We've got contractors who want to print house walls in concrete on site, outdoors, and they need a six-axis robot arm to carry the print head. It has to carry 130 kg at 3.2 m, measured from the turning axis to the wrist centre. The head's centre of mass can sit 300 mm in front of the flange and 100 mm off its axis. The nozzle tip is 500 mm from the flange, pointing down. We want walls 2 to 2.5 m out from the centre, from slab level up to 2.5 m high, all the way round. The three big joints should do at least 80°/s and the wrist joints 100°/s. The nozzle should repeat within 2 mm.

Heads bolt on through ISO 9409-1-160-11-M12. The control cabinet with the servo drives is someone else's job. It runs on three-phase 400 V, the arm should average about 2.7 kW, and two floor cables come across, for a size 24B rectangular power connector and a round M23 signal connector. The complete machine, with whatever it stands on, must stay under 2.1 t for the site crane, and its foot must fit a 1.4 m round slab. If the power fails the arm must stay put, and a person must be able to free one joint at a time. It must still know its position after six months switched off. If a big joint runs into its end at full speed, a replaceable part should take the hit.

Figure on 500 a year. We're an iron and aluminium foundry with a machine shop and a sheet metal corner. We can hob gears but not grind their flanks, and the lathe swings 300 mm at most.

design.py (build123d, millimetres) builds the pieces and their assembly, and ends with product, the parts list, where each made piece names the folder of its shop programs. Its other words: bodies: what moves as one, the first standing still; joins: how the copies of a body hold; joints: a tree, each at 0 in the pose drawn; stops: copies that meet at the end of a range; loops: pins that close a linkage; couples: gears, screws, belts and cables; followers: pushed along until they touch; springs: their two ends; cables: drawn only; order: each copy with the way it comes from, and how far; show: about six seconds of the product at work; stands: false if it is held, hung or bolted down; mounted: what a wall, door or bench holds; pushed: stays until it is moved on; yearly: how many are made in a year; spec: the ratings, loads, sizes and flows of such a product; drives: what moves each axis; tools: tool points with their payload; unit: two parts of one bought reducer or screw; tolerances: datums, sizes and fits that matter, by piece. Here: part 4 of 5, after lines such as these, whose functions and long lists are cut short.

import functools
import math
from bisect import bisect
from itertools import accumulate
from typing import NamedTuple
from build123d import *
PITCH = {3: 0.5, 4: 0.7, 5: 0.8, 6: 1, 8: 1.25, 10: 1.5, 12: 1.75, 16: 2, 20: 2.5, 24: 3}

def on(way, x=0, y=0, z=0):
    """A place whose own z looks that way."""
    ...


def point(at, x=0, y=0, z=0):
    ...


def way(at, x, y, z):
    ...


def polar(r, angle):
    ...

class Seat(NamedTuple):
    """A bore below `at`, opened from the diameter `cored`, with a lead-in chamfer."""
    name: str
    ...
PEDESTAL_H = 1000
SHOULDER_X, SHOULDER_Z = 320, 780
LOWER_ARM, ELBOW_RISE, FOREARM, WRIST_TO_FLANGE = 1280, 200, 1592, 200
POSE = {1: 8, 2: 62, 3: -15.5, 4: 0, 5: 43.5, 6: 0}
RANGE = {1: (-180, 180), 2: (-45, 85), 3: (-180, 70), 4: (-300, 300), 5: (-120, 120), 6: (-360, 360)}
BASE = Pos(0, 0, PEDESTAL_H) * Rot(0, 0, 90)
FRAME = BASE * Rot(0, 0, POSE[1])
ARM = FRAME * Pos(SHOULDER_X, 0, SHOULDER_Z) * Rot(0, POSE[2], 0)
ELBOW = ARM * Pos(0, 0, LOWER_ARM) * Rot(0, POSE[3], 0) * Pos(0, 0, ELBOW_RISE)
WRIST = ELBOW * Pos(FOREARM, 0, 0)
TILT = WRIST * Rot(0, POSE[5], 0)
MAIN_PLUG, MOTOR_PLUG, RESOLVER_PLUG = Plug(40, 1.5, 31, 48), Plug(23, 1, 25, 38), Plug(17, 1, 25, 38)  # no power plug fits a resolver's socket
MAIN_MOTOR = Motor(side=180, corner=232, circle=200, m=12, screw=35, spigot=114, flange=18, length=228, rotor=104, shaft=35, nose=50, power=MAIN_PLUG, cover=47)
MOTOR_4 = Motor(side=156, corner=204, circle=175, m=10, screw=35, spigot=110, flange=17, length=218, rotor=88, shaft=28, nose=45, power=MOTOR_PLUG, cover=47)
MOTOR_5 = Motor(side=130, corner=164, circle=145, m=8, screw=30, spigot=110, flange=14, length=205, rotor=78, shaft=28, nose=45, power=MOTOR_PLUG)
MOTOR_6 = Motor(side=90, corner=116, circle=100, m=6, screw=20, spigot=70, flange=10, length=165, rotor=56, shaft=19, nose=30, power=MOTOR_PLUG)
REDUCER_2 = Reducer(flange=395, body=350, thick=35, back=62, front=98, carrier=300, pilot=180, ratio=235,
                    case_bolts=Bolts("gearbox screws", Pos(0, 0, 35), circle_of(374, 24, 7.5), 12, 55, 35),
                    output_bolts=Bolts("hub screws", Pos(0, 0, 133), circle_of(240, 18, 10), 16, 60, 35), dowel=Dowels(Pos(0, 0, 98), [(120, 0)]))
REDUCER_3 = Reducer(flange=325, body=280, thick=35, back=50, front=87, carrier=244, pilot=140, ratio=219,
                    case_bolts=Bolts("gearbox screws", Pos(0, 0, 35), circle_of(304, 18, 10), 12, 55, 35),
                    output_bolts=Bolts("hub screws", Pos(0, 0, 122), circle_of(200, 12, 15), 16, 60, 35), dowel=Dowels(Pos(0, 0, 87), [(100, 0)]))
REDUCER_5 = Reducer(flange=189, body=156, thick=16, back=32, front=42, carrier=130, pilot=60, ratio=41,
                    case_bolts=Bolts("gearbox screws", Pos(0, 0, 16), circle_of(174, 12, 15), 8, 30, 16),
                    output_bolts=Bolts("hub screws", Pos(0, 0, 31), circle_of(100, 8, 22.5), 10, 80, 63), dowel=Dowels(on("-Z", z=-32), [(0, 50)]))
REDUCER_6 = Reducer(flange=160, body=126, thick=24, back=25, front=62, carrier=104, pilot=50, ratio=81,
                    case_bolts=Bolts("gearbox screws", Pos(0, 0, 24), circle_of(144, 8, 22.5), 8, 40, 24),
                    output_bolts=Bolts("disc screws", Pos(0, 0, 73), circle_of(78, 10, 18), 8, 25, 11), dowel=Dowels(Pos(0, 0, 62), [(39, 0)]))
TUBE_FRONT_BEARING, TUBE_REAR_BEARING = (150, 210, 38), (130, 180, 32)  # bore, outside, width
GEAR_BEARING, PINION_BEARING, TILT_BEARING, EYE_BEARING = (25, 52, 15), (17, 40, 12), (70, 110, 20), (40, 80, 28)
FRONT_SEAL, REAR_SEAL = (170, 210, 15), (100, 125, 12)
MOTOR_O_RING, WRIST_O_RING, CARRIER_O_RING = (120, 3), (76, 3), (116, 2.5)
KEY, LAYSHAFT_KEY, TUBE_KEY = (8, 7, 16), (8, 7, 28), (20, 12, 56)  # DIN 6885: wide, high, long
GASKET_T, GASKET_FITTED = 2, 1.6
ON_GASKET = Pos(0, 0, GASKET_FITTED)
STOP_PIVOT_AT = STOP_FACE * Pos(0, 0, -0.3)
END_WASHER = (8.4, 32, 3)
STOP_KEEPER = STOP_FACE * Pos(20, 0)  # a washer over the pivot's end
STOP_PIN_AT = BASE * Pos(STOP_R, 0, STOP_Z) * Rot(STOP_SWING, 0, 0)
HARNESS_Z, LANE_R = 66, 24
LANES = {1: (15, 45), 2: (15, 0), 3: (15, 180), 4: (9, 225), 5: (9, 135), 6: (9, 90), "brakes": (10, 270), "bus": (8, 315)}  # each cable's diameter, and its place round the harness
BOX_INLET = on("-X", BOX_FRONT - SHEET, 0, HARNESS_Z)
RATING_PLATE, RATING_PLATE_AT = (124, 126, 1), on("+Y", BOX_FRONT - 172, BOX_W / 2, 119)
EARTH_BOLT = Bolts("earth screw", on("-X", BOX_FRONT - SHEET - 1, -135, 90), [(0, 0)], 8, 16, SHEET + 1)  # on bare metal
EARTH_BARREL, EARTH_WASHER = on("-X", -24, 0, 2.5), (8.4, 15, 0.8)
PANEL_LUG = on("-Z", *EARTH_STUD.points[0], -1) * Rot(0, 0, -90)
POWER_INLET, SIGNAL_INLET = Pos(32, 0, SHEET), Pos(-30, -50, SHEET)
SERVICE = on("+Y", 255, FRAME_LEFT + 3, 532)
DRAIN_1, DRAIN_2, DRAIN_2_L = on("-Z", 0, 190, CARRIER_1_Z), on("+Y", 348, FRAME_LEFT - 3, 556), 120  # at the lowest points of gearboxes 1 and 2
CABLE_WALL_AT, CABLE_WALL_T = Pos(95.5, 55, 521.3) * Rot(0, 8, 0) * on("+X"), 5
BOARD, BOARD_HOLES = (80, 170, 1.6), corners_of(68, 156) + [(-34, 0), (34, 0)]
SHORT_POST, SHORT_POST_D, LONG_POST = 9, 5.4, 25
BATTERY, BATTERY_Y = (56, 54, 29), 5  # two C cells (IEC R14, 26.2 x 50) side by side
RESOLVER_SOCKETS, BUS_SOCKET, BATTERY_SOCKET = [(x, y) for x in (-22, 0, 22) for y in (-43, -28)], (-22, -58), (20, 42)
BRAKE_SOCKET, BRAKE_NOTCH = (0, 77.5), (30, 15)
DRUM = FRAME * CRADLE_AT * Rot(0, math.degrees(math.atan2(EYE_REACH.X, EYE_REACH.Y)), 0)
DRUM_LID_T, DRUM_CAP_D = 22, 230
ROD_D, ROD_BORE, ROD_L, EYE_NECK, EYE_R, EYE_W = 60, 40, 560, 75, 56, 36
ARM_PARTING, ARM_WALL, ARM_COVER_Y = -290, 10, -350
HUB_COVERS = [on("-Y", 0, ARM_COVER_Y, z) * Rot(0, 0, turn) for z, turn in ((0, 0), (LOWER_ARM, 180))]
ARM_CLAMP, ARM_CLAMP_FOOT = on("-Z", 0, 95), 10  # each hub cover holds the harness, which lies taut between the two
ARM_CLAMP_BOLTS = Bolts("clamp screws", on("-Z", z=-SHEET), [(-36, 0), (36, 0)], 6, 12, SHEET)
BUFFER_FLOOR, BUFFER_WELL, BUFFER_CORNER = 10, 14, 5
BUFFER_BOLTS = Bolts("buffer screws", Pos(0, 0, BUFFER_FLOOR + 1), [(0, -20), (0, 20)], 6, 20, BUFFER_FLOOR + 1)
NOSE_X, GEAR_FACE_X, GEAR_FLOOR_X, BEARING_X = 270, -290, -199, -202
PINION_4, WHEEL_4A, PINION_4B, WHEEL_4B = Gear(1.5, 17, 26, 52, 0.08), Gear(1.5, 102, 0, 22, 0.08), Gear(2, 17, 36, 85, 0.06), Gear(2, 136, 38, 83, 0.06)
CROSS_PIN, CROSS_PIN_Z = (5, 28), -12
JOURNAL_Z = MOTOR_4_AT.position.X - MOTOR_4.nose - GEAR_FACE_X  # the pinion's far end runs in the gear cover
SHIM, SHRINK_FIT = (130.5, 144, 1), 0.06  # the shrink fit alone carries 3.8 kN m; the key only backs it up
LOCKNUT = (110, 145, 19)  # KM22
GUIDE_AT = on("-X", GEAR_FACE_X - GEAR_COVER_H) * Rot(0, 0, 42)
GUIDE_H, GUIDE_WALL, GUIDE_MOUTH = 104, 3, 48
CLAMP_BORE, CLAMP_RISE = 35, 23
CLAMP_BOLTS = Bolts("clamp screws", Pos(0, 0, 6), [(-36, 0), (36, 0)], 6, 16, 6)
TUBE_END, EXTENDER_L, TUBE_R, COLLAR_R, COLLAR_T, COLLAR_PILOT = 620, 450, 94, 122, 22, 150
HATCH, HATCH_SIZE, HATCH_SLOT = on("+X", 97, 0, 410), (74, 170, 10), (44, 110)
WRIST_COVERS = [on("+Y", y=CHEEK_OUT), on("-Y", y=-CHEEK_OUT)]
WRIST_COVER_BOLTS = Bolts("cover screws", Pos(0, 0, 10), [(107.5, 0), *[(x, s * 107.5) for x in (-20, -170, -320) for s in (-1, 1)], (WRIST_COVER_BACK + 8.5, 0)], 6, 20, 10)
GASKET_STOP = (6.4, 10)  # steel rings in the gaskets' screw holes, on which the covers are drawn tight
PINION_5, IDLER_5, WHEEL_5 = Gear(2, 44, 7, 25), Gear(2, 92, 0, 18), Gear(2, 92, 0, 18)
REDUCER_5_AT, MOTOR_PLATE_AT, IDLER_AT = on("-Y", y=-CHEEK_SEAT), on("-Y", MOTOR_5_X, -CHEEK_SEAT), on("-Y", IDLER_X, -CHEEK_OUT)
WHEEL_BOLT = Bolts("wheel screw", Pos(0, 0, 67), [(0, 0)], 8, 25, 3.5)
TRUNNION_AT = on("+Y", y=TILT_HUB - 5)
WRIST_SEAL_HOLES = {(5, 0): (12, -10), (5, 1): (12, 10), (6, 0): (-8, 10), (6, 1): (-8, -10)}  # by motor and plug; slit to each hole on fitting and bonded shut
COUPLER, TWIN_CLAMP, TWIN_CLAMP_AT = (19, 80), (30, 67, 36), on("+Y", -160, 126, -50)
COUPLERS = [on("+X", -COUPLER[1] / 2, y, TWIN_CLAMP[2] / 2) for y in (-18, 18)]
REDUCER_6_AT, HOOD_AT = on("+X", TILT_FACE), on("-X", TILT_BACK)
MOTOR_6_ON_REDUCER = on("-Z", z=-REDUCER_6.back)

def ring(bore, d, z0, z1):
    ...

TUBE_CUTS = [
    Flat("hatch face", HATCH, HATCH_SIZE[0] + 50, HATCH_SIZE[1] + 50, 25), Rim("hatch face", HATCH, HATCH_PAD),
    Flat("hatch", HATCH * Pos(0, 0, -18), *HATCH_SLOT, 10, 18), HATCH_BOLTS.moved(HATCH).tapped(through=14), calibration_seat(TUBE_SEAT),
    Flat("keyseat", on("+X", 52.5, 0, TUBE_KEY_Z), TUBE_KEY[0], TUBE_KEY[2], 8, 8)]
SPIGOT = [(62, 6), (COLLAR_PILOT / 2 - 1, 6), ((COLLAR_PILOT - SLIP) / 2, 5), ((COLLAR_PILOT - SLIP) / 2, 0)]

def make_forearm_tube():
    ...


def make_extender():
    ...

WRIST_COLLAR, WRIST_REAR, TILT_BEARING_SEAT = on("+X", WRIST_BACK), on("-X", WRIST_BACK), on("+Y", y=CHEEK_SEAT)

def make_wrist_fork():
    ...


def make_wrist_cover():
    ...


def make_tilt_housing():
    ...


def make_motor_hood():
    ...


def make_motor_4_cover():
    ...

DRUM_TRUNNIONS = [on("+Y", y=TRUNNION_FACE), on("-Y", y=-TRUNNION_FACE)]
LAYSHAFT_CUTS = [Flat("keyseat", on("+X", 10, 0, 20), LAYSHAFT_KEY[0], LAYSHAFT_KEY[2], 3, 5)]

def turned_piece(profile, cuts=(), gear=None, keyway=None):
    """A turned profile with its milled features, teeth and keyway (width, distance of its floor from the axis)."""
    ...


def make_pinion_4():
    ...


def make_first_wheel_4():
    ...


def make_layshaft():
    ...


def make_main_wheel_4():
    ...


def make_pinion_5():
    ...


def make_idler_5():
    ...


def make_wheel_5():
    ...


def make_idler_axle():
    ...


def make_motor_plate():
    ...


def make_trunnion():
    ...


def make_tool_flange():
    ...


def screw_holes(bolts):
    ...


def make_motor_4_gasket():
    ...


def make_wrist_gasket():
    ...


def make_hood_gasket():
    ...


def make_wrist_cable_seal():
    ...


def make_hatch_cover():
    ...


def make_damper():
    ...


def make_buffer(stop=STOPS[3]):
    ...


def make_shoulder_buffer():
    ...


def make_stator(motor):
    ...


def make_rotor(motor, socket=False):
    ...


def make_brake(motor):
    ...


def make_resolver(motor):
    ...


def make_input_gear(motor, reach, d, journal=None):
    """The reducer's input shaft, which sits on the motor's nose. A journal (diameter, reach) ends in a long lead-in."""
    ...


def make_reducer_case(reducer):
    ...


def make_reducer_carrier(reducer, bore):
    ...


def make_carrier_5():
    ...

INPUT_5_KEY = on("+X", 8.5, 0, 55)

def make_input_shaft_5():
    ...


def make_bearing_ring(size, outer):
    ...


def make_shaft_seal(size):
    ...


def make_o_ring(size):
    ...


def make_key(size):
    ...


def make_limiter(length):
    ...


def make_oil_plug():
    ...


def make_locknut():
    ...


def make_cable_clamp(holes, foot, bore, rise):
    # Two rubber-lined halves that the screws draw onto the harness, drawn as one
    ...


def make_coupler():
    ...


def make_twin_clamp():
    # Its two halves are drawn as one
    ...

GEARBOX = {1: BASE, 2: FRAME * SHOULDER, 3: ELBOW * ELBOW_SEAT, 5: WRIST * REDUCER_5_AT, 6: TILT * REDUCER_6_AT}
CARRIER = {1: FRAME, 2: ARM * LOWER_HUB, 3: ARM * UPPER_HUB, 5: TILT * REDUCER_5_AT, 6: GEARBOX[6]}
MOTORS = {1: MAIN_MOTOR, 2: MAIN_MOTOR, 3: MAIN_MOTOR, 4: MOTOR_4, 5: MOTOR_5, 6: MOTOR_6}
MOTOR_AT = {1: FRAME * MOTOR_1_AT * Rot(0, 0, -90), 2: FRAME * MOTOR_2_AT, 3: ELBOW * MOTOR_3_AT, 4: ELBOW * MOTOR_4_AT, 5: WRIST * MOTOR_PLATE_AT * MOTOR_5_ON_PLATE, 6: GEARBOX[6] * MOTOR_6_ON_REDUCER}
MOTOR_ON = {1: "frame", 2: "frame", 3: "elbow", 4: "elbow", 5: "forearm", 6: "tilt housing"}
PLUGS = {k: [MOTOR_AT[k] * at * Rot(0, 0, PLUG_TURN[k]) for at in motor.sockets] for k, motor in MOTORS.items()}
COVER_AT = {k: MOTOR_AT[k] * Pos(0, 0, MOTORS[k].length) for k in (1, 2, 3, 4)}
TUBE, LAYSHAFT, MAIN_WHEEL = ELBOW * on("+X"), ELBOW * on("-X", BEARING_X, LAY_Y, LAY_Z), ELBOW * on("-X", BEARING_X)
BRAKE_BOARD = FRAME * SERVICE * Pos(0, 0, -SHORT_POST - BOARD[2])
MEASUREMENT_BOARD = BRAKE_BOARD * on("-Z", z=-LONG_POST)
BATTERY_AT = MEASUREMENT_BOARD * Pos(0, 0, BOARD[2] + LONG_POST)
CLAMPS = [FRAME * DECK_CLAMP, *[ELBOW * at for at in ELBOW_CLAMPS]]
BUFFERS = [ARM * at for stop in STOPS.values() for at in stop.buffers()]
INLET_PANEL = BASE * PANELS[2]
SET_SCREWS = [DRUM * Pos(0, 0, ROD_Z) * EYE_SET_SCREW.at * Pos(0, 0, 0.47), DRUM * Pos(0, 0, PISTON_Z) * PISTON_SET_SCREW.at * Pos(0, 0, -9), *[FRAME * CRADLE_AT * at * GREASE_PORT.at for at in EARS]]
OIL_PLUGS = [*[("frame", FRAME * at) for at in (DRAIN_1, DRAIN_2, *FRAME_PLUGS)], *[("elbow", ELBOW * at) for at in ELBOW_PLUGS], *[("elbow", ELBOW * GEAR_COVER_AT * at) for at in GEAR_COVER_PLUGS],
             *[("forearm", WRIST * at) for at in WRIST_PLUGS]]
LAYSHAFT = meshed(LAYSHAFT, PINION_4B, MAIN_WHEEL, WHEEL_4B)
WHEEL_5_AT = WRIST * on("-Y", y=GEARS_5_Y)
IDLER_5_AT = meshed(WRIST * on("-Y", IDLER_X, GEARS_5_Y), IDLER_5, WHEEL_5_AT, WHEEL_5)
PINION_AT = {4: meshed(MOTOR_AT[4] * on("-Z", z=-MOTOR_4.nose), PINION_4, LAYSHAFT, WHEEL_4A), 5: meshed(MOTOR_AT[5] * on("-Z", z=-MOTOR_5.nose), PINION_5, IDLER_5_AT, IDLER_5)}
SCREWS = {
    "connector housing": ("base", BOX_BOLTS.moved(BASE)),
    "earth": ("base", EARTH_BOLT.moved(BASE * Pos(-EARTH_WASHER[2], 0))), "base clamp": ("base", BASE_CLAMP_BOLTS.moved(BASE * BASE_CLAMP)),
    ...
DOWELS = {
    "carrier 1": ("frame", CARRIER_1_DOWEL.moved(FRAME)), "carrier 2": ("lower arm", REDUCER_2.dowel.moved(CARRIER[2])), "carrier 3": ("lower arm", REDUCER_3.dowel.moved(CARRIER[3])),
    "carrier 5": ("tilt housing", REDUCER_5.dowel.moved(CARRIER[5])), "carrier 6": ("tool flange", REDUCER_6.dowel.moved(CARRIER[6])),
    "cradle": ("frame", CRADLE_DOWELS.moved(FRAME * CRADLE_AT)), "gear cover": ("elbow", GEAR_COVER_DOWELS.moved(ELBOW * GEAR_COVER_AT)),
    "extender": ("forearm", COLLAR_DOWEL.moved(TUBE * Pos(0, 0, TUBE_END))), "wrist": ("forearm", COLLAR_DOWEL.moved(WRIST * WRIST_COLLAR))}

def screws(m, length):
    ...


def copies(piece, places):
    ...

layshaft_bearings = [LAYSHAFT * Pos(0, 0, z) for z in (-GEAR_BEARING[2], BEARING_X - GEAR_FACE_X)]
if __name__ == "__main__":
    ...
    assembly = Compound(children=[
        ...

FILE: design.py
        MOTOR_AT[4] * make_stator(MOTOR_4),  # Motor 4 stator-1
        PINION_AT[4] * on("-Z", z=-MOTOR_4.nose) * make_rotor(MOTOR_4, socket=True),  # Motor 4 rotor-1
        MOTOR_AT[4] * make_brake(MOTOR_4),  # Motor 4 brake-1
        MOTOR_AT[4] * make_resolver(MOTOR_4),  # Motor 4 resolver-1
        COVER_AT[4] * make_motor_4_gasket(),  # Motor 4 gasket-1
        COVER_AT[4] * ON_GASKET * make_motor_4_cover(),  # Motor 4 cover-1
        PINION_AT[4] * make_pinion_4(),  # Pinion 4-1
        *copies(turned_piece(ring(0, CROSS_PIN[0], 0, CROSS_PIN[1])), [at * on("+X", -CROSS_PIN[1] / 2, 0, CROSS_PIN_Z) for at in PINION_AT.values()]),  # Cross pin
        LAYSHAFT * make_layshaft(),  # Layshaft-1
        LAYSHAFT * Pos(0, 0, 6) * make_first_wheel_4(),  # First wheel 4-1
        LAYSHAFT * LAYSHAFT_CUTS[0].at * make_key(LAYSHAFT_KEY),  # Layshaft key-1
        GEARBOX[5] * INPUT_5_KEY * make_key(KEY),  # Key-1
        *copies(make_bearing_ring(GEAR_BEARING, True), layshaft_bearings),  # Layshaft bearing outer ring
        *copies(make_bearing_ring(GEAR_BEARING, False), layshaft_bearings),  # Layshaft bearing inner ring
        PINION_AT[4] * Pos(0, 0, JOURNAL_Z) * make_bearing_ring(PINION_BEARING, True),  # Pinion bearing outer ring-1
        PINION_AT[4] * Pos(0, 0, JOURNAL_Z) * make_bearing_ring(PINION_BEARING, False),  # Pinion bearing inner ring-1
        IDLER_5_AT * Pos(0, 0, 3) * make_bearing_ring(GEAR_BEARING, True),  # Gear bearing outer ring-1
        IDLER_5_AT * Pos(0, 0, 3) * make_bearing_ring(GEAR_BEARING, False),  # Gear bearing inner ring-1
        MAIN_WHEEL * turned_piece(ring(*SHIM[:2], 0, SHIM[2])),  # Preload shim-1
        MAIN_WHEEL * make_main_wheel_4(),  # Main wheel 4-1
        TUBE * TUBE_CUTS[-1].at * make_key(TUBE_KEY),  # Tube key-1
        MAIN_WHEEL * Pos(0, 0, WHEEL_4B.z1) * make_locknut(),  # Locknut-1
        TUBE * Pos(0, 0, BEARING_X) * make_bearing_ring(TUBE_REAR_BEARING, True),  # Rear bearing outer ring-1
        TUBE * Pos(0, 0, BEARING_X) * make_bearing_ring(TUBE_REAR_BEARING, False),  # Rear bearing inner ring-1
        TUBE * Pos(0, 0, NOSE_X - 55) * make_bearing_ring(TUBE_FRONT_BEARING, True),  # Front bearing outer ring-1
        TUBE * Pos(0, 0, NOSE_X - 55) * make_bearing_ring(TUBE_FRONT_BEARING, False),  # Front bearing inner ring-1
        TUBE * Pos(0, 0, NOSE_X - FRONT_SEAL[2]) * make_shaft_seal(FRONT_SEAL),  # Front shaft seal-1
        ELBOW * GUIDE_AT * Pos(0, 0, -REAR_SEAL[2]) * make_shaft_seal(REAR_SEAL),  # Rear shaft seal-1
        TUBE * make_forearm_tube(),  # Forearm tube-1
        TUBE * HATCH * make_hatch_cover(),  # Hatch cover-1
        TUBE * Pos(0, 0, TUBE_END) * make_extender(),  # Extender-1
        WRIST * make_wrist_fork(),  # Wrist fork-1
        WRIST * WRIST_COLLAR * Pos(0, 0, SPIGOT[0][1]) * make_wrist_cable_seal(),  # Wrist cable seal-1
        *copies(make_wrist_gasket(), [WRIST * at for at in WRIST_COVERS]),  # Wrist gasket
        *copies(turned_piece(ring(*GASKET_STOP, 0, GASKET_FITTED)), [WRIST * at * Pos(*p) for at in WRIST_COVERS for p in WRIST_COVER_BOLTS.points]),  # Gasket stop
        *copies(make_wrist_cover(), [WRIST * at * ON_GASKET for at in WRIST_COVERS]),  # Wrist cover
        WRIST * MOTOR_PLATE_AT * make_motor_plate(),  # Motor plate-1
        MOTOR_AT[5] * make_stator(MOTOR_5),  # Motor 5 stator-1
        PINION_AT[5] * on("-Z", z=-MOTOR_5.nose) * make_rotor(MOTOR_5, socket=True),  # Motor 5 rotor-1
        MOTOR_AT[5] * make_brake(MOTOR_5),  # Motor 5 brake-1
        MOTOR_AT[5] * make_resolver(MOTOR_5),  # Motor 5 resolver-1
        PINION_AT[5] * make_pinion_5(),  # Pinion 5-1
        IDLER_5_AT * make_idler_5(),  # Idler 5-1
        WRIST * IDLER_AT * make_idler_axle(),  # Idler axle-1
        WHEEL_5_AT * make_wheel_5(),  # Wheel 5-1
        *copies(turned_piece(ring(*END_WASHER[:2], 0, END_WASHER[2])), [*[at * Pos(0, 0, WHEEL_5.z1) for at in (IDLER_5_AT, WHEEL_5_AT)], BASE * STOP_KEEPER]),  # End washer
        GEARBOX[5] * make_reducer_case(REDUCER_5),  # Gearbox 5 case-1
        CARRIER[5] * make_carrier_5(),  # Gearbox 5 carrier-1
        CARRIER[5] * Pos(0, 0, 0.4 * CARRIER_O_RING[1] - REDUCER_5.back) * make_o_ring(CARRIER_O_RING),  # Carrier O-ring-1
        GEARBOX[5] * make_input_shaft_5(),  # Gearbox 5 input gear-1
        TILT * make_tilt_housing(),  # Tilt housing-1
        TILT * TRUNNION_AT * make_trunnion(),  # Trunnion-1
        WRIST * TWIN_CLAMP_AT * make_twin_clamp(),  # Twin clamp-1
        WRIST * TWIN_CLAMP_AT * COUPLERS[0] * make_coupler(),  # Power connector-1
        WRIST * TWIN_CLAMP_AT * COUPLERS[1] * make_coupler(),  # Resolver connector-1
        WRIST * TILT_BEARING_SEAT * on("-Z") * make_bearing_ring(TILT_BEARING, True),  # Tilt bearing outer ring-1
        WRIST * TILT_BEARING_SEAT * on("-Z") * make_bearing_ring(TILT_BEARING, False),  # Tilt bearing inner ring-1
        TILT * HOOD_AT * make_hood_gasket(),  # Hood gasket-1
        TILT * HOOD_AT * ON_GASKET * make_motor_hood(),  # Motor hood-1
        MOTOR_AT[6] * make_stator(MOTOR_6),  # Motor 6 stator-1
        MOTOR_AT[6] * make_rotor(MOTOR_6),  # Motor 6 rotor-1
        MOTOR_AT[6] * make_brake(MOTOR_6),  # Motor 6 brake-1
        MOTOR_AT[6] * make_resolver(MOTOR_6),  # Motor 6 resolver-1
        MOTOR_AT[6] * Pos(0, 0, 1.2) * make_o_ring(WRIST_O_RING),  # Wrist O-ring-1
        GEARBOX[6] * make_reducer_case(REDUCER_6),  # Gearbox 6 case-1
        CARRIER[6] * make_reducer_carrier(REDUCER_6, 33),  # Gearbox 6 carrier-1
        MOTOR_AT[6] * make_input_gear(MOTOR_6, 62, 30),  # Gearbox 6 input gear-1
        CARRIER[6] * Pos(0, 0, REDUCER_6.front) * make_tool_flange(),  # Tool flange-1
        *copies(make_damper(), SCREWS["dampers 5"][1].places()),  # Damper
        *copies(make_shoulder_buffer(), BUFFERS[:2]),  # Shoulder buffer
        *copies(make_buffer(), BUFFERS[2:]),  # Buffer
        *copies(make_limiter(BUFFER_FLOOR), [place for at in BUFFERS for place in BUFFER_BOLTS.moved(at).places()]),  # Buffer sleeve
        *copies(make_cable_clamp(screw_holes(CLAMP_BOLTS), CLAMP_BOLTS.grip, CLAMP_BORE, CLAMP_RISE), CLAMPS),  # Cable clamp
        *copies(make_limiter(GUIDE_WALL), [at for label in ("cable guide", "hatch", "button guard") for at in SCREWS[label][1].places()]),  # Limiter sleeve
        *copies(make_oil_plug(), [at for _, at in OIL_PLUGS]),  # Oil plug
        *copies(turned_piece([(0, 0), (3.2, 0), (4, 0.8), (4, 19.2), (3.2, 20), (0, 20)]), [at for _, pins in DOWELS.values() for at in pins.places()]),  # Dowel
        *screws(3, 6),  # Screw M3x6
        *screws(4, 10),  # Screw M4x10
        *screws(4, 16),  # Screw M4x16
        *screws(5, 50),  # Screw M5x50
        *screws(6, 12),  # Screw M6x12
        *screws(6, 16),  # Screw M6x16
        *screws(6, 20),  # Screw M6x20
        *screws(6, 30),  # Screw M6x30
        *screws(6, 55),  # Screw M6x55
        *screws(8, 16),  # Screw M8x16
        *screws(8, 25),  # Screw M8x25
        *screws(8, 30),  # Screw M8x30
        *screws(8, 40),  # Screw M8x40
        *screws(8, 55),  # Screw M8x55
        *screws(10, 25),  # Screw M10x25
        *screws(10, 35),  # Screw M10x35
        *screws(10, 80),  # Screw M10x80
        *screws(12, 35),  # Screw M12x35
        *screws(12, 40),  # Screw M12x40
        *screws(12, 50),  # Screw M12x50
        *screws(12, 55),  # Screw M12x55
        *screws(16, 20),  # Screw M16x20
        *screws(16, 40),  # Screw M16x40
        *screws(16, 60),  # Screw M16x60
        *screws(16, 180),  # Screw M16x180
    ])


# ---- Cables
LINK_AT = {"base": BASE, "frame": FRAME, "lower arm": ARM, "elbow": ELBOW, "forearm": WRIST, "tilt housing": TILT}
CABLE_BEND = 140


def via(link, *points, free=False):
    """Corners of a cable's way on a link; at a free corner the cable hangs between two links."""
    return [(None if free else link, (LINK_AT[link] * Pos(*p)).position) for p in points]

def out_of(link, at, length):
    """A cable's end on the place `at`, and its first corner along the z of that place."""
    return [(link, at.position), (link, (at * Pos(0, 0, length)).position)]


def into_plug(k, plug, length):
    size = MOTORS[k].plugs[plug]
    return out_of(MOTOR_ON[k], PLUGS[k][plug] * on("+X", size.tail, 0, size.rise), length)[::-1]


def lane(trunk, r, angle):
    """The corners of one cable in a bundle that follows trunk."""
    ways = [(b - a).normalized() for (_, a), (_, b) in zip(trunk, trunk[1:])]
    side = Vector(0, 0, 1).cross(ways[0]).normalized()
    u, v = polar(r, angle)
    offset, corners = side * u + ways[0].cross(side) * v, []
    for (link, p), a, b in zip(trunk, ways[:1] + ways, ways + ways[-1:]):
        offset -= a * (offset.dot(a + b) / a.dot(a + b))
        corners.append((link, p + offset))
    return corners


def cable(d, corners, finish="black rubber"):
    """A cable along corners, each rounded as widely as its legs allow."""
    legs = [b - a for (_, a), (_, b) in zip(corners, corners[1:])]
    turns = [0, *(math.tan(math.radians(a.get_angle(b)) / 2) for a, b in zip(legs, legs[1:])), 0]
    stations = [(*corners[0], legs[0])]
    for k, (link, p) in enumerate(corners[1:-1], 1):
        a, b = legs[k - 1].normalized(), legs[k].normalized()
        r = min(CABLE_BEND, *(legs[i].length / (turns[i] + turns[i + 1] + 1e-9) for i in (k - 1, k)))
        crown = [(link, p + (b - a).normalized() * r * (math.hypot(1, turns[k]) - 1), a + b)] if turns[k] > 0.4 else []
        stations += [(link, p - a * r * turns[k], a), *crown, (link, p + b * r * turns[k], b)] if link else []
    stations.append((*corners[-1], legs[-1]))
    apart = [here for here, following in zip(stations, stations[1:]) if (following[1] - here[1]).length > 3] + stations[-1:]
    return {"d": d, "finish": finish, "through": [[link, point(Pos(p)), way(Pos(), *heading)] for link, p, heading in apart]}


BASE_TRUNK = via("base", (-490, 0, HARNESS_Z), (0, 0, HARNESS_Z), (0, 0, 140)) + via("frame", (0, 0, 405))
ARM_TRUNK = (via("frame", (33, -80, 478), (60, -142, 430), (85, -195, 430), (150, -334, 430), (250, -470, 470), (320, -470, 640)) + via("frame", (SHOULDER_X, -470, SHOULDER_Z), free=True)
             + via("lower arm", (0, -355, 0), (0, ARM_PARTING, 0), (0, ARM_PARTING, LOWER_ARM), (0, -355, LOWER_ARM)) + via("elbow", (0, -455, -ELBOW_RISE), free=True)
             + via("elbow", (88, -455, -131), (222, -455, -25), (222, -170, -25), (222, -170, 152), (222, -20, 152), (222, 20, 152)))
WRIST_TRUNK = (via("elbow", (222, 165, 152), (205, 180, -88), (-70, 180, -88), (-165, 225, -170), (-220, 225, -170), (-260, 225, -170), (-374, 225, -170), (-374, 98, -151), (-374, 0, 0), (-325, 0, 0))
               + via("forearm", (-700, 0, 0)))
ARM_LANE = {(3, 0): (0, 0), **{pair: (12.5, 360 * k / 7 + 115) for k, pair in enumerate([(6, 1), (6, 0), (5, 0), (4, 0), (3, 1), (4, 1), (5, 1)])}}


def from_socket(key, at, rise):
    """From a socket of the connector panel through the base and axis 1, to a height above the deck."""
    trunk = lane(BASE_TRUNK, LANE_R, LANES[key][1])
    return out_of("base", INLET_PANEL * at * on("-Z", z=-14), 70) + trunk + [("frame", trunk[-1][1] + Vector(0, 0, rise))]


def board_socket(place):
    return MEASUREMENT_BOARD * Pos(*place, BOARD[2])


def service_loop(at, back):
    """From a board's socket round the front of the board room to y = back: slack enough to draw the cover out by 200."""
    x, y, z = point(FRAME.inverse() * at)
    wide = (x - SERVICE.position.X) / 2
    return via("frame", (x, y, z), (x, 112 + wide, z), (380 + wide, 112 + wide, z), (380 + wide, back, z))


def to_motor(k, plug):
    """From the frame's deck to motor k: plug 0 takes power, brake and thermistor, plug 1 the resolver."""
    s = 1 - 2 * plug
    shared = (lane(ARM_TRUNK, *ARM_LANE[k, plug]) if k > 2 else []) + (lane(WRIST_TRUNK, 6.5, 180 * k + 90 * plug) if k > 4 else [])
    shared += via("forearm", *[(x, *WRIST_SEAL_HOLES[k, plug]) for x in (-560, -475)]) if k > 4 else []
    return shared + {
        1: into_plug(1, plug, 136 - 6 * plug),
        2: via("frame", (52 + 6 * plug, 172 - 50 * plug, 500), (62 + 8 * plug, 190 - 8 * plug, 650), (112, 238, 765 + 7 * s)) + into_plug(2, plug, 58),
        3: via("elbow", (226 + 6 * s, 150, 158), (250 + 6 * s, 235, 40), (222 + 6 * s, 272, -135)) + into_plug(3, plug, 66),
        4: via("elbow", (215, 160, 165 + 5 * s), (222, 228 + 5 * s, 60)) + into_plug(4, plug, 120),
        5: via("forearm", (-404, 58, -18 * s)) + into_plug(5, plug, 66),
        6: via("forearm", (-400, 48, 5 * s), (-400, 168, 5 * s), (-305, 168, -22 + 14 * s)) + out_of("forearm", WRIST * TWIN_CLAMP_AT * COUPLERS[plug] * on("-Z"), 40)[::-1]}[k]


def motor_6_lead(plug):
    """From its connector once round axis 5, which gives it slack, and through the trunnion."""
    s = 1 - 2 * plug
    r = 68 - 6 * s
    return (out_of("forearm", WRIST * TWIN_CLAMP_AT * COUPLERS[plug] * Pos(0, 0, COUPLER[1]), 30) + via("forearm", (-30, 150, -r), (r, 156, -r), (r, 162, r), (-r - 20, 168, r), (-r - 20, 168, 5 * s))
            + via("forearm", (0, 168, 5 * s), free=True) + via("tilt housing", (0, 110, 5 * s), (0, 82, 5 * s), (0, 49.5, 5 * s)) + into_plug(6, plug, 31.5))


def floor_cable(d, at, y):
    return cable(d, out_of("base", INLET_PANEL * at, 3.5 * d + 30 * (d < 20)) + via("base", (-925, y, -250), (-1040, y, d / 2 - PEDESTAL_H), (-1350, y, d / 2 - PEDESTAL_H)), "grey rubber")


# The controller stands in a cabinet of its own, with the main switch and a fuse for each rail. Rails:
#   3 x 400 V from six servo drives: floor power cable, power socket (40 A a pole), one cable to each motor's plug (70 A on motors 1 to 3, 30 A on the others).
#     Motors 1 to 3: 1.75 N m/A and 106 V at 1000 rpm, so 373 V at top speed, which is for short moves; 19 A, 40 A peak, 4 mm2.
#     Motor 4: 11 A, 22 A peak; motor 5: 6 A, 13 A peak; motor 6: 3 A, 7 A peak, through its connector (14 A); 1.5 mm2. Each cable has an earth core and the thermistor's pair.
#   24 V 4 A for the brakes, from the cabinet's brake contactor: power socket, brake cable, the diodes of the brake release board, back to the socket and on in each motor's cable.
#     A second 24 V core, live only while the cabinet's key switch stands at manual, feeds the board's six guarded release buttons.
#     In a power cut the release box, 24 V 5 Ah with a fuse and a key switch, takes the floor cable's place on the power socket and feeds that core.
#   24 V 0.3 A for the measurement board: floor signal cable, signal socket, bus cable (with the RS-485 pair). The board excites and reads each resolver through a cable of its own.
#   7.2 V, 0.45 mA on average, from the backup battery to the measurement board, which then shuts its bus driver down, excites the resolvers in pulses and keeps counting the motors' turns.
#     85% of its 8.5 Ah last 22 months switched off, or 2.4 years of one-shift work. The board reports its voltage and the charge drawn, and it is changed with the cabinet on.
# Earth: 6 mm2 from the power socket's leading contact to a screw of its own in the base and a stud on the panel, and on in each motor's cable.
# Stop: the two-channel stop chain of cabinet and pendant opens the drives' contactors and the brake contactor, and springs close all six brakes. The arm carries no fan.
CABLES = [
    floor_cable(28, POWER_INLET * Pos(0, 0, 130), -120), floor_cable(15, SIGNAL_INLET * Pos(0, 0, 98), -160),
    cable(5, out_of("base", INLET_PANEL * POWER_INLET * on("-Z", -12, -48, -14), 50) + out_of("base", BASE * EARTH_BOLT.at * EARTH_BARREL, 70)[::-1], "green rubber"),
    cable(5, out_of("base", INLET_PANEL * POWER_INLET * on("-Z", -12, 48, -14), 40) + [("base", (INLET_PANEL * PANEL_LUG * Pos(-50, 0, 53)).position)] + out_of("base", INLET_PANEL * PANEL_LUG * EARTH_BARREL, 26)[::-1], "green rubber"),
    *[cable(LANES[k][0], from_socket(k, POWER_INLET * Pos(0, pole), rise) + to_motor(k, 0)) for k, pole, rise in ((1, -28, 52), (2, 0, 52), (3, 15, 73), (4, 29, 58), (5, -14, 73), (6, -42, 86))],
    cable(9, motor_6_lead(0)), cable(7, motor_6_lead(1)),
    cable(7, service_loop(board_socket(RESOLVER_SOCKETS[0]), 30) + via("frame", (210, 30, 489), (140, 134, 484), (70, 134, 470)) + to_motor(1, 1)),
    cable(7, service_loop(board_socket(RESOLVER_SOCKETS[1]), 30) + via("frame", (210, 30, 504), (150, 120, 504)) + to_motor(2, 1)),
    *[cable(7, service_loop(board_socket(RESOLVER_SOCKETS[k - 1]), corner[1]) + via("frame", corner) + to_motor(k, 1))
      for k, corner in ((3, (43, 12, 492)), (4, (43, 12, 504)), (5, (54, 2, 492)), (6, (54, 2, 504)))],
    cable(LANES["bus"][0], from_socket("bus", SIGNAL_INLET, 69) + via("frame", (60, 54, 474)) + service_loop(board_socket(BUS_SOCKET), 30)[::-1]),
    cable(LANES["brakes"][0], from_socket("brakes", POWER_INLET * Pos(0, 42), 63) + via("frame", (130, 30, 468)) + service_loop(BRAKE_BOARD * on("-Z", *BRAKE_SOCKET), 18)[::-1]),
    cable(3, out_of("frame", BATTERY_AT * on("+Y", BATTERY_SOCKET[0], BATTERY_Y + BATTERY[1] / 2, 10), BATTERY_SOCKET[1] - BATTERY_Y - BATTERY[1] / 2) + [("frame", board_socket(BATTERY_SOCKET).position)], "red rubber")]


# ---- The product
def numbered(sets, name):
    """The names of the copies in each set of screws or dowels."""
    used, names = {}, {}
    for label, (_, fasteners) in sets.items():
        first = used.get(name(fasteners), 0)
        used[name(fasteners)] = first + len(fasteners.points)
        names[label] = [f"{name(fasteners)}-{first + k + 1}" for k in range(len(fasteners.points))]
    return names


def some(piece, *numbers):
    return [f"{piece}-{k}" for k in numbers]


def ones(*pieces):
    return [f"{piece}-1" for piece in pieces]


def motor_part(k, part):
    return f"Main motor {part}-{k}" if k <= 3 else f"Motor {k} {part}-1"


def plugs_of(k):
    return [f"Main motor plug-{k}" if k <= 3 else f"Motor plug-{k - 3}", f"Resolver plug-{k}"]


def rings(bearing, k=1):
    return [f"{bearing} outer ring-{k}", f"{bearing} inner ring-{k}"]


def gearbox(k):
    return ones(f"Gearbox {k} case", f"Gearbox {k} carrier")


def thread(at, d, length, male=False, pitch=None):
    return {"male": male, "d": d, "pitch": pitch or PITCH[d], "from": point(at), "to": point(at, 0, 0, -length)}


def tapped_for(bolts, depth=None):
    holes = bolts.tapped()
    return [thread(holes.at * Pos(*p), holes.d, depth or holes.depth) for p in holes.points]


def made(material, finish, *names):
    return {name: {"folder": name.lower().replace(" ", "_"), "material": material, "finish": finish} for name in names}


def bought(name, grams, finish="steel", material="steel", threads=()):
    return {"bought": name, "grams": grams, "finish": finish, "material": material, **({"threads": list(threads)} if threads else {})}


def motor_pieces(piece, motor, name, kg):
    threads = [thread(at * Pos(0, 0, 12), plug.thread, 12, True, plug.pitch) for plug, at in zip(motor.plugs, motor.sockets)] + (tapped_for(motor.cover_bolts.moved(Pos(0, 0, motor.length))) if motor.cover else [])
    return {f"{piece} stator": bought(name, 650 * kg, PAINT, threads=threads), f"{piece} rotor": bought(name, 250 * kg),
            f"{piece} brake": bought(name, 85 * kg, "blackened steel"), f"{piece} resolver": bought(name, 15 * kg, "copper")}


def plug_piece(size, name, grams):
    return bought(name, grams, "black plastic", "zinc", [thread(Pos(0, 0, 12), size.thread, 11, pitch=size.pitch)])


def gearbox_pieces(k, name, kg, finish="steel", case=(), carrier=(), shaft=()):
    return {f"Gearbox {k} case": bought(name, 380 * kg, finish, threads=case), f"Gearbox {k} carrier": bought(name, 605 * kg, threads=carrier), f"Gearbox {k} input gear": bought(name, min(1000, 30 * kg), threads=shaft)}


def bearing_pieces(piece, name, grams):
    return {f"{piece} outer ring": bought(name, 0.6 * grams), f"{piece} inner ring": bought(name, 0.4 * grams)}


def close_bores(cuts, position=0.05, gears=()):
    """The drawing's tolerances of a casting: its finished seats are H7 and lie true to each other, within 0.06 where they carry gears."""
    seats = [cut for cut in cuts if isinstance(cut, Seat) and cut.lead]
    return {"general": "ISO 2768-mK", "features": [{"at": point(seat.at, seat.d / 2, 0, -3), "size": "H7", "position": 0.06 if seat.name in gears else position, "ra": 1.6} for seat in seats]}


def put(names, at, travel):
    """A step that brings pieces in along the z of `at`; from below if travel is negative."""
    return {"put": [names] if isinstance(names, str) else names, "from": way(at, 0, 0, math.copysign(1, travel)), "travel": abs(travel)}


def screw(label):
    bolts = SCREWS[label][1]
    return put(SCREW_NAMES[label], bolts.at, bolts.length + 5)


def in_pairs(step):
    return [{**step, "put": step["put"][k:k + 2]} for k in range(0, len(step["put"]), 2)]


def dowel(label, travel=25):
    return put(DOWEL_NAMES[label], DOWELS[label][1].at, travel)


def fit(names, label, travel):
    """Pieces that come in the way their screws do, then the screws."""
    return [put(names, SCREWS[label][1].at, travel), screw(label)]


def group(name, first, *steps):
    return {"group": name, "steps": [{"put": [first] if isinstance(first, str) else first}, *steps]}


def motor_group(k):
    steps = [put(f"Motor O-ring-{k}" if k < 6 else "Wrist O-ring-1", MOTOR_AT[k], -60)]
    if k in PINION_AT:
        steps += [put(f"Pinion {k}-1", PINION_AT[k], 40), put(f"Cross pin-{k - 3}", PINION_AT[k] * on("+X"), 35)]
    else:
        steps += [put(f"Gearbox {k} input gear-1", MOTOR_AT[k], -60)]
    return group(f"motor {k}", [motor_part(k, part) for part in ("stator", "rotor", "brake", "resolver")], *steps)


def fit_motor(k):
    name = lambda piece: f"Motor {piece}-{k}" if k < 4 else f"Motor 4 {piece}-1"
    cover = [put(name("gasket"), COVER_AT[k], 20), *fit(name("cover"), f"motor cover {k}", 20)] if k in COVER_AT else []
    return [*fit(f"@motor {k}", f"motor {k}", 180 if k < 5 else 100), *cover]


def fit_buffer(k):
    return [put(BUFFER_NAMES[k - 1], BUFFERS[k - 1], 20), *fit(some("Buffer sleeve", 2 * k - 1, 2 * k), f"buffer {k}", 75)]


def fit_wrist_cover(k):
    return [put(f"@wrist gasket {k}", WRIST * WRIST_COVERS[k - 1], 50), *fit(f"Wrist cover-{k}", f"wrist cover {k}", 50)]


def plug_in(k):
    return put(plugs_of(k), PLUGS[k][0], 14)


def oil(link):
    return [put(f"Oil plug-{k}", at, 30) for k, (host, at) in enumerate(OIL_PLUGS, 1) if host == link]


def hinge(name, parent, child, at, k=None):
    return {"name": name, "type": "hinge", "on": parent, "moves": child, "at": point(at), "axis": way(at, 0, 0, 1), **({"range": [end - POSE[k] for end in RANGE[k]]} if k else {})}


def printing(angle, reach, height, roll=0):
    """The move that holds the flange level, with the wrist's centre at that reach and height."""
    upper, dx, dz = math.hypot(FOREARM, ELBOW_RISE), reach - SHOULDER_X, height - SHOULDER_Z
    span = math.hypot(dx, dz)
    lean = math.degrees(math.atan2(dx, dz) - math.acos((LOWER_ARM ** 2 + span ** 2 - upper ** 2) / (2 * LOWER_ARM * span)))
    bend = 90 + math.degrees(math.atan2(ELBOW_RISE, FOREARM) - math.acos((LOWER_ARM ** 2 + upper ** 2 - span ** 2) / (2 * LOWER_ARM * upper)))
    return {f"axis {k}": round(value - POSE[k], 1) for k, value in enumerate((angle, lean, bend, roll, 90 - lean - bend, angle), 1)}


PAINT, CREAM = "#c4c9bd paint", "#e6dfa8 paint"
SCREW_NAMES, DOWEL_NAMES = numbered(SCREWS, lambda bolts: f"Screw M{bolts.m}x{bolts.length}"), numbered(DOWELS, lambda pins: "Dowel")
BUFFER_NAMES = [*some("Shoulder buffer", 1, 2), *some("Buffer", 1, 2)]
GASKET_STOPS = {1: some("Gasket stop", *range(1, 9)), 2: some("Gasket stop", *range(9, 17))}
DOWEL_HOSTS = {"carrier 1": "Frame", "carrier 2": "Lower arm", "carrier 3": "Lower arm", "carrier 5": "Tilt housing", "carrier 6": "Tool flange",
               "cradle": "Frame", "gear cover": "Elbow housing", "extender": "Forearm tube", "wrist": "Extender"}
PIECES = {
    **made("structural steel S355", CREAM, "Pedestal foot", "Pedestal shell", "Pedestal top", "Pedestal pad"),
    **made("ductile iron", PAINT, "Base", "Frame", "Lower arm", "Elbow housing", "Forearm tube", "Extender", "Tilt housing", "Cradle", "Balancer drum", "Balancer lid"),
    **made("aluminium A356", PAINT, "Gear cover", "Wrist fork", "Wrist cover", "Motor hood", "Motor cover", "Motor 4 cover"),
    **made("mild steel S235", PAINT, "Connector floor", "Connector housing", "Connector rim", "Connector lid", "Blank panel", "Connector panel", "Service cover", "Hub cover", "Balancer cap"),
    **made("case-hardening steel 16MnCr5", "steel", "Pinion 4", "First wheel 4", "Layshaft", "Pinion 5", "Idler 5", "Wheel 5"),
    **made("alloy steel 42CrMo4", "steel", "Main wheel 4"),  # its flanks bear 1200 MPa for good and 1900 at times, and see 1020 at rated torque and 1440 at peak
    **made("alloy steel 42CrMo4", "zinc steel", "Stop pin", "Eye pin", "Eye spacer", "Guide sleeve"),
    **made("alloy steel 42CrMo4", PAINT, "Pivot shaft", "Rod eye"),
    **made("alloy steel 42CrMo4", "blackened steel", "Tool flange"),
    **made("steel C45", "chrome", "Piston rod", "Guide bar"),
    **made("steel C45", "blackened steel", "Piston", "Trunnion", "Idler axle"),
    **made("aluminium 6061-T6", "aluminium", "Motor plate"),
    **made("phosphor bronze", "bronze", "Guide ring", "Piston bush", "Pivot bush"),
    **made("spring steel", "black paint", "Outer spring", "Middle spring", "Inner spring"),
    **made("aluminium 6061-T6", "aluminium", "Cable sleeve"),
    **made("aluminium 6061-T6", PAINT, "Guide eye"),
    **made("ASA", "black plastic", "Cable guide", "Hatch cover", "Button guard"),
    **made("rubber CR", "black rubber", "Damper", "Stop sleeve"),  # 90 Shore A
    **made("TPU", "light grey rubber", "Shoulder buffer", "Buffer"),  # polyether polyurethane, 55 Shore D, 50 MPa at half its height
    **made("rubber EPDM", "grey rubber", "Cable wall", "Service gasket", "Motor gasket", "Motor 4 gasket", "Hood gasket", "Wrist cable seal", "Inlet seal"),
    **made("rubber NBR", "grey rubber", "Wrist gasket"),  # 50 Shore A; the right-hand one holds gear oil
    **made("foam", "dark grey rubber", "Lid gasket", "Panel gasket"),
    **made("aluminium 5052-H32", "aluminium", "Rating plate"),
    **made("silicone", "dark grey rubber", "Brake keypad"),
    **made("FR4", "green plastic", "Measurement board", "Brake release board"),
    **motor_pieces("Main motor", MAIN_MOTOR, "AC servo motor 400 V 5.5 kW, 33 N m at 19 A at stall, 3600 rpm at most, with resolver and 24 V brake 50 N m", 26),
    **motor_pieces("Motor 4", MOTOR_4, "AC servo motor 400 V 3 kW, 20 N m at stall, 3000 rpm at most, with resolver and 24 V brake 28 N m", 17),
    **motor_pieces("Motor 5", MOTOR_5, "AC servo motor 400 V 2 kW, 11 N m at stall, 3000 rpm at most, with resolver and 24 V brake 16 N m", 11),
    **motor_pieces("Motor 6", MOTOR_6, "AC servo motor 400 V 1.3 kW, 5 N m at stall, 3500 rpm at most, with resolver and 24 V brake 7 N m", 4.5),
    **gearbox_pieces(1, "hollow cycloidal reducer size 500C, 185:1, rated 4900 N m, with main bearings, seal, drain port and an input gear with a hardened, ground 35 h5 journal", 160, PAINT, carrier=[thread(DRAIN_1, 16, 16)]),
    **gearbox_pieces(2, "cycloidal reducer size 700N, 235:1, rated 7000 N m, with main bearings and seal", 102, carrier=tapped_for(REDUCER_2.output_bolts)),
    **gearbox_pieces(3, "cycloidal reducer size 500N, 219:1, rated 4900 N m, with main bearings and seal", 57, carrier=tapped_for(REDUCER_3.output_bolts)),
    **gearbox_pieces(5, "cycloidal reducer size 80N, 41:1, rated 784 N m, with main bearings, seal and input shaft", 9.5, shaft=tapped_for(WHEEL_BOLT)),
    **gearbox_pieces(6, "cycloidal reducer size 42N, 81:1, rated 412 N m, with main bearings, seal and motor flange", 7.5, PAINT, tapped_for(MOTOR_6.bolts.moved(MOTOR_6_ON_REDUCER), 11), tapped_for(REDUCER_6.output_bolts)),
    **bearing_pieces("Front bearing", "taper roller bearing 32930, 150 x 210 x 38", 3900),
    **bearing_pieces("Rear bearing", "taper roller bearing 32926, 130 x 180 x 32", 2400),
    **bearing_pieces("Tilt bearing", "sealed ball bearing 6014-2RS, 70 x 110 x 20", 620),
    **bearing_pieces("Eye bearing", "sealed spherical roller bearing BS2-2208-2RS, 40 x 80 x 28", 570),
    **bearing_pieces("Gear bearing", "deep groove ball bearing 6205 C3, 25 x 52 x 15", 130),
    **bearing_pieces("Layshaft bearing", "cylindrical roller bearing NJ 205 ECP/C3, 25 x 52 x 15", 140),  # rated 27 kN at rest, against 9.5 kN at peak torque
    **bearing_pieces("Pinion bearing", "deep groove ball bearing 6203 C3, 17 x 40 x 12", 65),
    "Needle bearing": bought("needle roller bearing NK 35/20, 35 x 45 x 20", 70),  # rated 27 kN: 1200 million turns at the rated torque, against the reducer's 1000
    "Preload shim": bought("laminated shim ring 130.5 x 144 x 1, peeled to size", 23),
    "Front shaft seal": bought("radial shaft seal 170 x 210 x 15", 300, "black rubber", "rubber FKM"),
    "Rear shaft seal": bought("radial shaft seal 100 x 125 x 12", 85, "black rubber", "rubber FKM"),
    "Rod wiper": bought("metal-cased rod wiper 60 x 70 x 7/10", 25, "black rubber", "rubber NBR"),
    "Stop pivot": bought("hardened pull dowel DIN 7979 20 x 90", 210),
    "Motor O-ring": {"bought": "ORING 120x3", "material": "rubber NBR"}, "Wrist O-ring": {"bought": "ORING 76x3", "material": "rubber NBR"},
    "Carrier O-ring": {"bought": "ORING 116x2.5", "material": "rubber NBR"},  # outside the through holes of gearbox 5's hub screws
    "Locknut": bought("shaft nut KM22, M110 x 2, with thread lock", 970, threads=[thread(Pos(0, 0, LOCKNUT[2]), LOCKNUT[0], LOCKNUT[2], pitch=2)]),
    "Key": bought("parallel key DIN 6885 8 x 7 x 16", 7), "Layshaft key": bought("parallel key DIN 6885 8 x 7 x 28", 12), "Tube key": bought("parallel key DIN 6885 20 x 12 x 56", 100),
    "End washer": bought("shaft end washer 8.4 x 32 x 3", 18), "Eye washer": bought("heavy washer 25 x 52 x 6", 75, "zinc steel"),
    "Set screw": {"bought": "ISO4026 M8x8 with thread lock"}, "Cross pin": {"bought": "ISO2338 5x28"}, "Dowel": {"bought": "ISO2338 8x20"},
    "Foot bolt": {"bought": "ISO4017 M24x140", "finish": "blackened steel"}, "Foot washer": {"bought": "ISO7089 M24"}, "Foot nut": {"bought": "ISO4032 M24 unplated", "finish": "steel"}, "Eye nut": {"bought": "ISO4032 M24 with thread lock"},
    "Clinch nut M6": {"bought": "CLINCH M6"}, "Clinch nut M4": {"bought": "CLINCH M4"},
    "Base lifting eye": bought("eye bolt DIN 580 M20", 450, "black paint", threads=[thread(Pos(), 20, 30, True)]),
    "Oil plug": bought("screw plug M16 with captive seal", 30, "blackened steel", threads=[thread(Pos(), 16, 12, True)]),
    "Port cap": bought("ribbed blanking cap for a 66 hole", 20, "black plastic", "LDPE"),
    "Guide cap": bought("ribbed blanking cap for a 92 hole", 35, "black plastic", "LDPE"),
    "Grommet": bought("split membrane grommet for a 110 hole", 70, "black rubber", "rubber EPDM"),
    "Cable clamp": bought("harness clamp 35 with foot", 60, "aluminium", "aluminium"),
    "Arm cable clamp": bought("harness clamp 35 with tall tapped foot", 110, "aluminium", "aluminium", [thread(Pos(*p, ARM_CLAMP_FOOT), ARM_CLAMP_BOLTS.m, ARM_CLAMP_FOOT) for p in ARM_CLAMP_BOLTS.points]),
    "Base cable clamp": bought("harness clamp 64 with foot", 110, "aluminium", "aluminium"),
    "Earth lug": bought("crimped ring terminal M8 for 6 mm2", 5, "nickel", "copper"), "Panel earth lug": bought("crimped ring terminal M6 for 6 mm2", 5, "nickel", "copper"),
    "Earth washer": bought("toothed lock washer DIN 6798 A 8.4", 1, "zinc steel"), "Panel earth washer": bought("toothed lock washer DIN 6798 A 6.4", 0.5, "zinc steel"),
    "Earth stud": {"bought": "STUD M6x12"}, "Earth nut": {"bought": "ISO4032 M6"},
    "Limiter sleeve": bought("flanged compression limiter for M6, 8 x 3", 1, "zinc steel"),
    "Buffer sleeve": bought("flanged compression limiter for M6, 8 x 10", 2, "zinc steel"),
    "Gasket stop": bought("plain compression limiter for M6, 10 x 1.6", 0.6, "zinc steel"),
    "Deck sealant": bought("polyurethane joint sealant", 7, "grey rubber", "polyurethane"),
    "Main motor plug": plug_piece(MAIN_PLUG, "keyed angled power plug M40, 8 poles, 630 V 70 A, IP67", 380),
    "Motor plug": plug_piece(MOTOR_PLUG, "keyed angled power plug M23, 8 poles, 630 V 30 A, IP67", 110),
    "Resolver plug": plug_piece(RESOLVER_PLUG, "keyed angled signal plug M17, 12 poles, IP67", 60),
    "Power connector": bought("keyed power connector M15, plug and coupler, 9 poles, 630 V 14 A", 50, "black plastic", "PA6"),
    "Resolver connector": bought("keyed signal connector M15, plug and coupler, 12 poles, coded apart from the power one", 45, "black plastic", "PA6"),
    "Twin clamp": bought("twin clamp DIN 3015-3 for 2 x 19, with cover plate", 70, "black plastic", "aluminium"),
    "Power socket": bought("rectangular connector size 24B, 690 V 40 A, latched housing and hood", 380, "dark grey paint", "aluminium"),
    "Power plug": bought("rectangular connector size 24B, 690 V 40 A, latched housing and hood", 560, "dark grey paint", "aluminium"),
    "Signal socket": bought("keyed flange socket M23, 12 poles", 60, "nickel", "zinc", [thread(Pos(0, 0, 22), 23, 12, True, 1)]),
    "Signal plug": bought("keyed cable plug M23, 12 poles", 120, "black plastic", "zinc", [thread(Pos(0, 0, 22), 23, 11, pitch=1)]),
    "Short post": bought("blind self-clinching standoff M3 x 12 for a 5.4 hole", 2, "zinc steel", threads=[thread(Pos(0, 0, SHORT_POST), 3, 6)]),
    "Long post": bought("spacer post M3 x 25, male and female", 5, "brass", "brass", [thread(Pos(), 3, 6, True), thread(Pos(0, 0, LONG_POST), 3, 8)]),
    "Backup battery": bought("primary lithium backup pack 7.2 V 8.5 Ah, two ER26500 cells, with fuse, lead and plug", 125, "blue plastic", "ABS"),
    **{f"Screw M{bolts.m}x{bolts.length}": {"bought": f"ISO4762 M{bolts.m}x{bolts.length}" + " class 12.9" * (bolts.m >= 8) + (" with thread lock" if bolts.m >= 6 and bolts.length >= 16 else " with locking patch"), "finish": "zinc steel"} for _, bolts in SCREWS.values()}}
PIECES["Pedestal shell"]["inside"] = "black paint"
THREADS = {
    "Piston": [thread(Pos(0, 0, 60), 56, 28, pitch=2)], "Piston rod": [thread(Pos(0, 0, 23), 56, 23, True, 2), thread(Pos(0, 0, ROD_L), 45, 44, pitch=2)],
    "Rod eye": [thread(Pos(0, 0, -EYE_NECK - 5), 45, 35, True, 2)], "Guide bar": [thread(Pos(0, 0, -4), 16, 17, True)], "Balancer lid": [thread(Pos(0, 0, DRUM_LID_T), 16, DRUM_LID_T)],
    "Eye pin": [thread(Pos(0, 0, 186), 24, 26, True)]}
for piece_name, planned in THREADS.items():
    PIECES[piece_name]["threads"] = planned

BODIES = {
    "base": ones("Pedestal foot", "Base"),
    "stop pin": ones("Stop pin", "Stop sleeve"),
    "frame": [*ones("Frame", "Needle bearing", "Gearbox 1 carrier", "Cable sleeve", "Deck sealant", "Cable wall", "Service gasket", "Service cover", "Brake keypad", "Button guard", "Brake release board", "Measurement board", "Backup battery", "Gearbox 2 case", "Cradle", "Cable clamp"),
              *some("Short post", *range(1, 7)), *some("Long post", *range(1, 9)), *some("Pivot shaft", 1, 2), *some("Limiter sleeve", 7, 8), *some("Motor cover", 1, 2), *some("Motor gasket", 1, 2), *some("Set screw", 3, 4)],
    "lower arm": [*ones("Lower arm", "Gearbox 2 carrier", "Gearbox 3 carrier", "Eye pin", "Eye spacer", "Eye washer", "Eye nut", "Eye bearing inner ring"), *some("Hub cover", 1, 2), *some("Grommet", 1, 2), *some("Port cap", 1, 2),
                  *BUFFER_NAMES, *some("Buffer sleeve", *range(1, 9)), *some("Arm cable clamp", 1, 2)],
    "balancer": [*ones("Balancer drum", "Guide ring", "Rod wiper", "Balancer lid", "Balancer cap", "Guide bar", "Outer spring", "Middle spring", "Inner spring"), *some("Pivot bush", 1, 2)],
    "balancer rod": [*ones("Piston rod", "Piston", "Piston bush", "Rod eye", "Eye bearing outer ring"), *some("Set screw", 1, 2)],
    "elbow": [*ones("Elbow housing", "Gearbox 3 case", "Gear cover", "Cable guide", "Guide eye", "Motor 4 cover", "Rear bearing outer ring", "Front bearing outer ring", "Front shaft seal", "Rear shaft seal"),
              "Motor cover-3", "Motor gasket-3", "Motor 4 gasket-1", *some("Limiter sleeve", 1, 2, 3, 4), *some("Layshaft bearing outer ring", 1, 2), "Pinion bearing outer ring-1", "Guide cap-1", *some("Cable clamp", 2, 3)],
    "layshaft": [*ones("Layshaft", "First wheel 4", "Layshaft key"), *some("Layshaft bearing inner ring", 1, 2)],
    "forearm": [*ones("Forearm tube", "Main wheel 4", "Preload shim", "Tube key", "Locknut", "Rear bearing inner ring", "Front bearing inner ring", "Hatch cover", "Extender", "Wrist fork", "Motor plate", "Idler axle", "End washer", "Gearbox 5 case", "Tilt bearing outer ring"),
                "Gear bearing inner ring-1", *ones("Wrist cable seal", "Twin clamp", "Power connector", "Resolver connector"), *some("Wrist gasket", 1, 2), *GASKET_STOPS[1], *GASKET_STOPS[2], *some("Wrist cover", 1, 2), *some("Damper", 1, 2), *some("Limiter sleeve", 5, 6)],
    "idler 5": ["Idler 5-1", "Gear bearing outer ring-1"],
    "input 5": ["Gearbox 5 input gear-1", "Wheel 5-1", "Key-1", "End washer-2"],
    "tilt housing": ones("Tilt housing", "Gearbox 5 carrier", "Carrier O-ring", "Trunnion", "Tilt bearing inner ring", "Hood gasket", "Motor hood", "Gearbox 6 case"),
    "tool flange": ones("Tool flange", "Gearbox 6 carrier")}
for k, link in MOTOR_ON.items():
    BODIES[link] += [*[motor_part(k, part) for part in ("stator", "brake", "resolver")], *plugs_of(k), f"Motor O-ring-{k}" if k < 6 else "Wrist O-ring-1"]
    BODIES[f"rotor {k}"] = [motor_part(k, "rotor"), *([f"Pinion {k}-1", f"Cross pin-{k - 3}"] if k in PINION_AT else [f"Gearbox {k} input gear-1"])]
BODIES["rotor 4"].append("Pinion bearing inner ring-1")
for sets, names in ((SCREWS, SCREW_NAMES), (DOWELS, DOWEL_NAMES)):
    for label, (link, _) in sets.items():
        BODIES[link] += names[label]
for k, (link, _) in enumerate(OIL_PLUGS, 1):
    BODIES[link].append(f"Oil plug-{k}")

# The harness is threaded through the links before the left wrist cover and the hub covers are closed, and motor 6's leads before its hood; here it is only drawn
# The faces of gearbox 1, the cases of gearboxes 2, 3, 5 and 6, the gear cover and the motor plate get a bead of flange sealant inside their screws
# The shim sets the preload of the forearm's taper roller bearings. The main wheel goes on at 120 C, and the locknut clamps it to the tube's shoulder.
# The layshaft's bearings come apart: their outer rings are pressed into housing and cover first, and the cover goes on over its dowels; here the rings go in together
# Both boards are dipped in conformal coating
# Gearboxes 1 to 4 and the wrist's gears are filled with oil; gearboxes 5 and 6 and the balancer are greased. Gearbox 1 is drained through the pedestal's hand hole.
ORDER = [
    *[motor_group(k) for k in MOTORS],
    group("housing wall", "Connector housing-1", put(some("Clinch nut M6", *range(1, 13)), INLET_PANEL, -10)),
    group("connector housing", "Connector floor-1", put("@housing wall", BASE, 240), put("Connector rim-1", BASE, 20), put("Inlet seal-1", BASE * BOX_INLET, 20), put("Rating plate-1", BASE * RATING_PLATE_AT, 10)),
    group("pedestal top", "Pedestal top-1", put(some("Foot nut", *range(1, 9)), BASE, -40)),
    group("connector panel", "Connector panel-1", put(some("Clinch nut M4", *range(1, 9)), INLET_PANEL, -10), put("Earth stud-1", INLET_PANEL, 20),
          *[put(name, INLET_PANEL, -15) for name in ones("Panel earth lug", "Panel earth washer", "Earth nut")], *fit(ones("Power socket", "Power plug"), "socket 1", 30), *fit("Signal socket-1", "socket 2", 30)),
    group("service cover", "Service cover-1", put(some("Short post", *range(1, 7)), BRAKE_BOARD, 20), put("Brake keypad-1", BRAKE_BOARD, 20), put("Brake release board-1", BRAKE_BOARD, -20),
          put(some("Long post", *range(1, 7)), BRAKE_BOARD, -20), *fit("Measurement board-1", "board", 20), put(some("Long post", 7, 8), BRAKE_BOARD, -20), *fit("Backup battery-1", "battery", 20)),
    group("frame", "Frame-1", dowel("carrier 1", -25), dowel("cradle"), put("Needle bearing-1", FRAME, 140), put("Cable wall-1", FRAME * CABLE_WALL_AT, -60)),
    group("lower arm", "Lower arm-1", dowel("carrier 2", -25), dowel("carrier 3", -25), *[step for k in (1, 2, 3, 4) for step in fit_buffer(k)]),
    group("stop pin", "Stop pin-1", put("Stop sleeve-1", STOP_PIN_AT, -120)),
    group("foot", "Base-1", put("@stop pin", BASE, 130), put("Stop pivot-1", BASE * STOP_PIVOT_AT, 105), *fit("End washer-3", "stop keeper", 10),
          *fit(gearbox(1), "case 1", 60), put("@frame", BASE, 80), screw("carrier 1"), put("Cable sleeve-1", BASE, -430),
          {"put": ["Deck sealant-1"], "in_place": "poured"}, *fit("Base cable clamp-1", "base clamp", 130), *oil("frame")),
    group("piston", "Piston-1", put("Piston bush-1", DRUM, -40), put("Piston rod-1", DRUM, 40), put("Set screw-2", SET_SCREWS[1], 20)),
    group("balancer lid", "Balancer lid-1", put("Guide bar-1", DRUM, 40), *fit("Balancer cap-1", "balancer cap", 20)),
    group("rod eye", "Rod eye-1", put(rings("Eye bearing"), DRUM * on("-Y"), 40), put("Eye spacer-1", DRUM * on("-Y"), 20)),
    group("balancer", "Balancer drum-1", put("Guide ring-1", DRUM, 50), *[put(f"Pivot bush-{k}", DRUM * at, 30) for k, at in enumerate(DRUM_TRUNNIONS, 1)],
          put(ones("Outer spring", "Middle spring", "Inner spring"), DRUM, -540), put("@piston", DRUM, -800), *fit("@balancer lid", "balancer lid", 420), put("Rod wiper-1", DRUM, 220), put("@rod eye", DRUM, 50), put("Set screw-1", SET_SCREWS[0], 15)),
    group("layshaft", "Layshaft-1", put("Layshaft key-1", LAYSHAFT * on("+X"), 10), put("First wheel 4-1", LAYSHAFT, -60), put(rings("Layshaft bearing", 1), LAYSHAFT, -20)),
    group("upper arm", "Elbow housing-1", put(rings("Front bearing"), TUBE, 60), put("Front shaft seal-1", TUBE, 20), put("Forearm tube-1", TUBE, 620), put(rings("Rear bearing"), TUBE, -180),
          put("Preload shim-1", TUBE, -150), put("Tube key-1", TUBE * on("+X"), 15), put("@layshaft", TUBE, -160), put("Main wheel 4-1", TUBE, -150), put("Locknut-1", TUBE, -60),
          put(rings("Layshaft bearing", 2), LAYSHAFT, 20), *fit_motor(4), put(rings("Pinion bearing"), LAYSHAFT, 20),
          dowel("gear cover"), *fit("Gear cover-1", "gear cover", 60), put("Rear shaft seal-1", TUBE, -30), *oil("elbow"), *fit(gearbox(3), "case 3", 140), *fit_motor(3)),
    group("drive 6", gearbox(6), *fit_motor(6)),
    group("drive 5", "Motor plate-1", *fit_motor(5)),

    group("gearbox 5", [*gearbox(5), "Gearbox 5 input gear-1"], put("Carrier O-ring-1", GEARBOX[5], -20)),
    *[group(f"wrist gasket {k}", f"Wrist gasket-{k}", put(GASKET_STOPS[k], WRIST * at, 10)) for k, at in enumerate(WRIST_COVERS, 1)],
    group("idler", "Idler 5-1", put(rings("Gear bearing"), IDLER_5_AT, 20)),
    group("tool flange", "Tool flange-1", dowel("carrier 6", -25)),
    group("tilt housing", "Tilt housing-1", *fit("@drive 6", "case 6", 220)),
    group("trunnion", "Trunnion-1", put(rings("Tilt bearing"), TILT * TRUNNION_AT, -45)),
    group("connectors", "Twin clamp-1", put(ones("Power connector", "Resolver connector"), TUBE, 60)),
    group("wrist", "Wrist fork-1", screw("dampers 5"), put(some("Damper", 1, 2), TUBE, 20), put("@tilt housing", GEARBOX[6], 320), dowel("carrier 5", -100),
          *fit("@gearbox 5", "case 5", 90), screw("carrier 5"),
          *fit("@trunnion", "trunnion", 80), plug_in(6), put("Hood gasket-1", TILT * HOOD_AT, 45), *fit("Motor hood-1", "hood", 45),
          *fit("@drive 5", "motor plate", 280), put("Key-1", GEARBOX[5] * INPUT_5_KEY, 10), put("Wheel 5-1", WHEEL_5_AT, 30), *fit("End washer-2", "wheel 5", 10),
          put("Idler axle-1", IDLER_5_AT, 30), put("@idler", IDLER_5_AT, 30), *fit("End washer-1", "idler", 10), *fit_wrist_cover(2), *oil("forearm"), put("Wrist cable seal-1", TUBE, -20),
          *fit("@tool flange", "carrier 6", 30)),
    *[group(f"hub cover {k}", f"Hub cover-{k}", put(f"Grommet-{k}", ARM * at, 15), put(f"Arm cable clamp-{k}", ARM * at, -15), screw(f"arm clamp {k}")) for k, at in enumerate(HUB_COVERS, 1)],
    {"put": ["Pedestal foot-1"]}, put("Pedestal shell-1", BASE, 50), put("@pedestal top", BASE, 50), put(some("Pedestal pad", 1, 2, 3, 4), BASE, 50), put(some("Guide sleeve", 1, 2), BASE, 30),
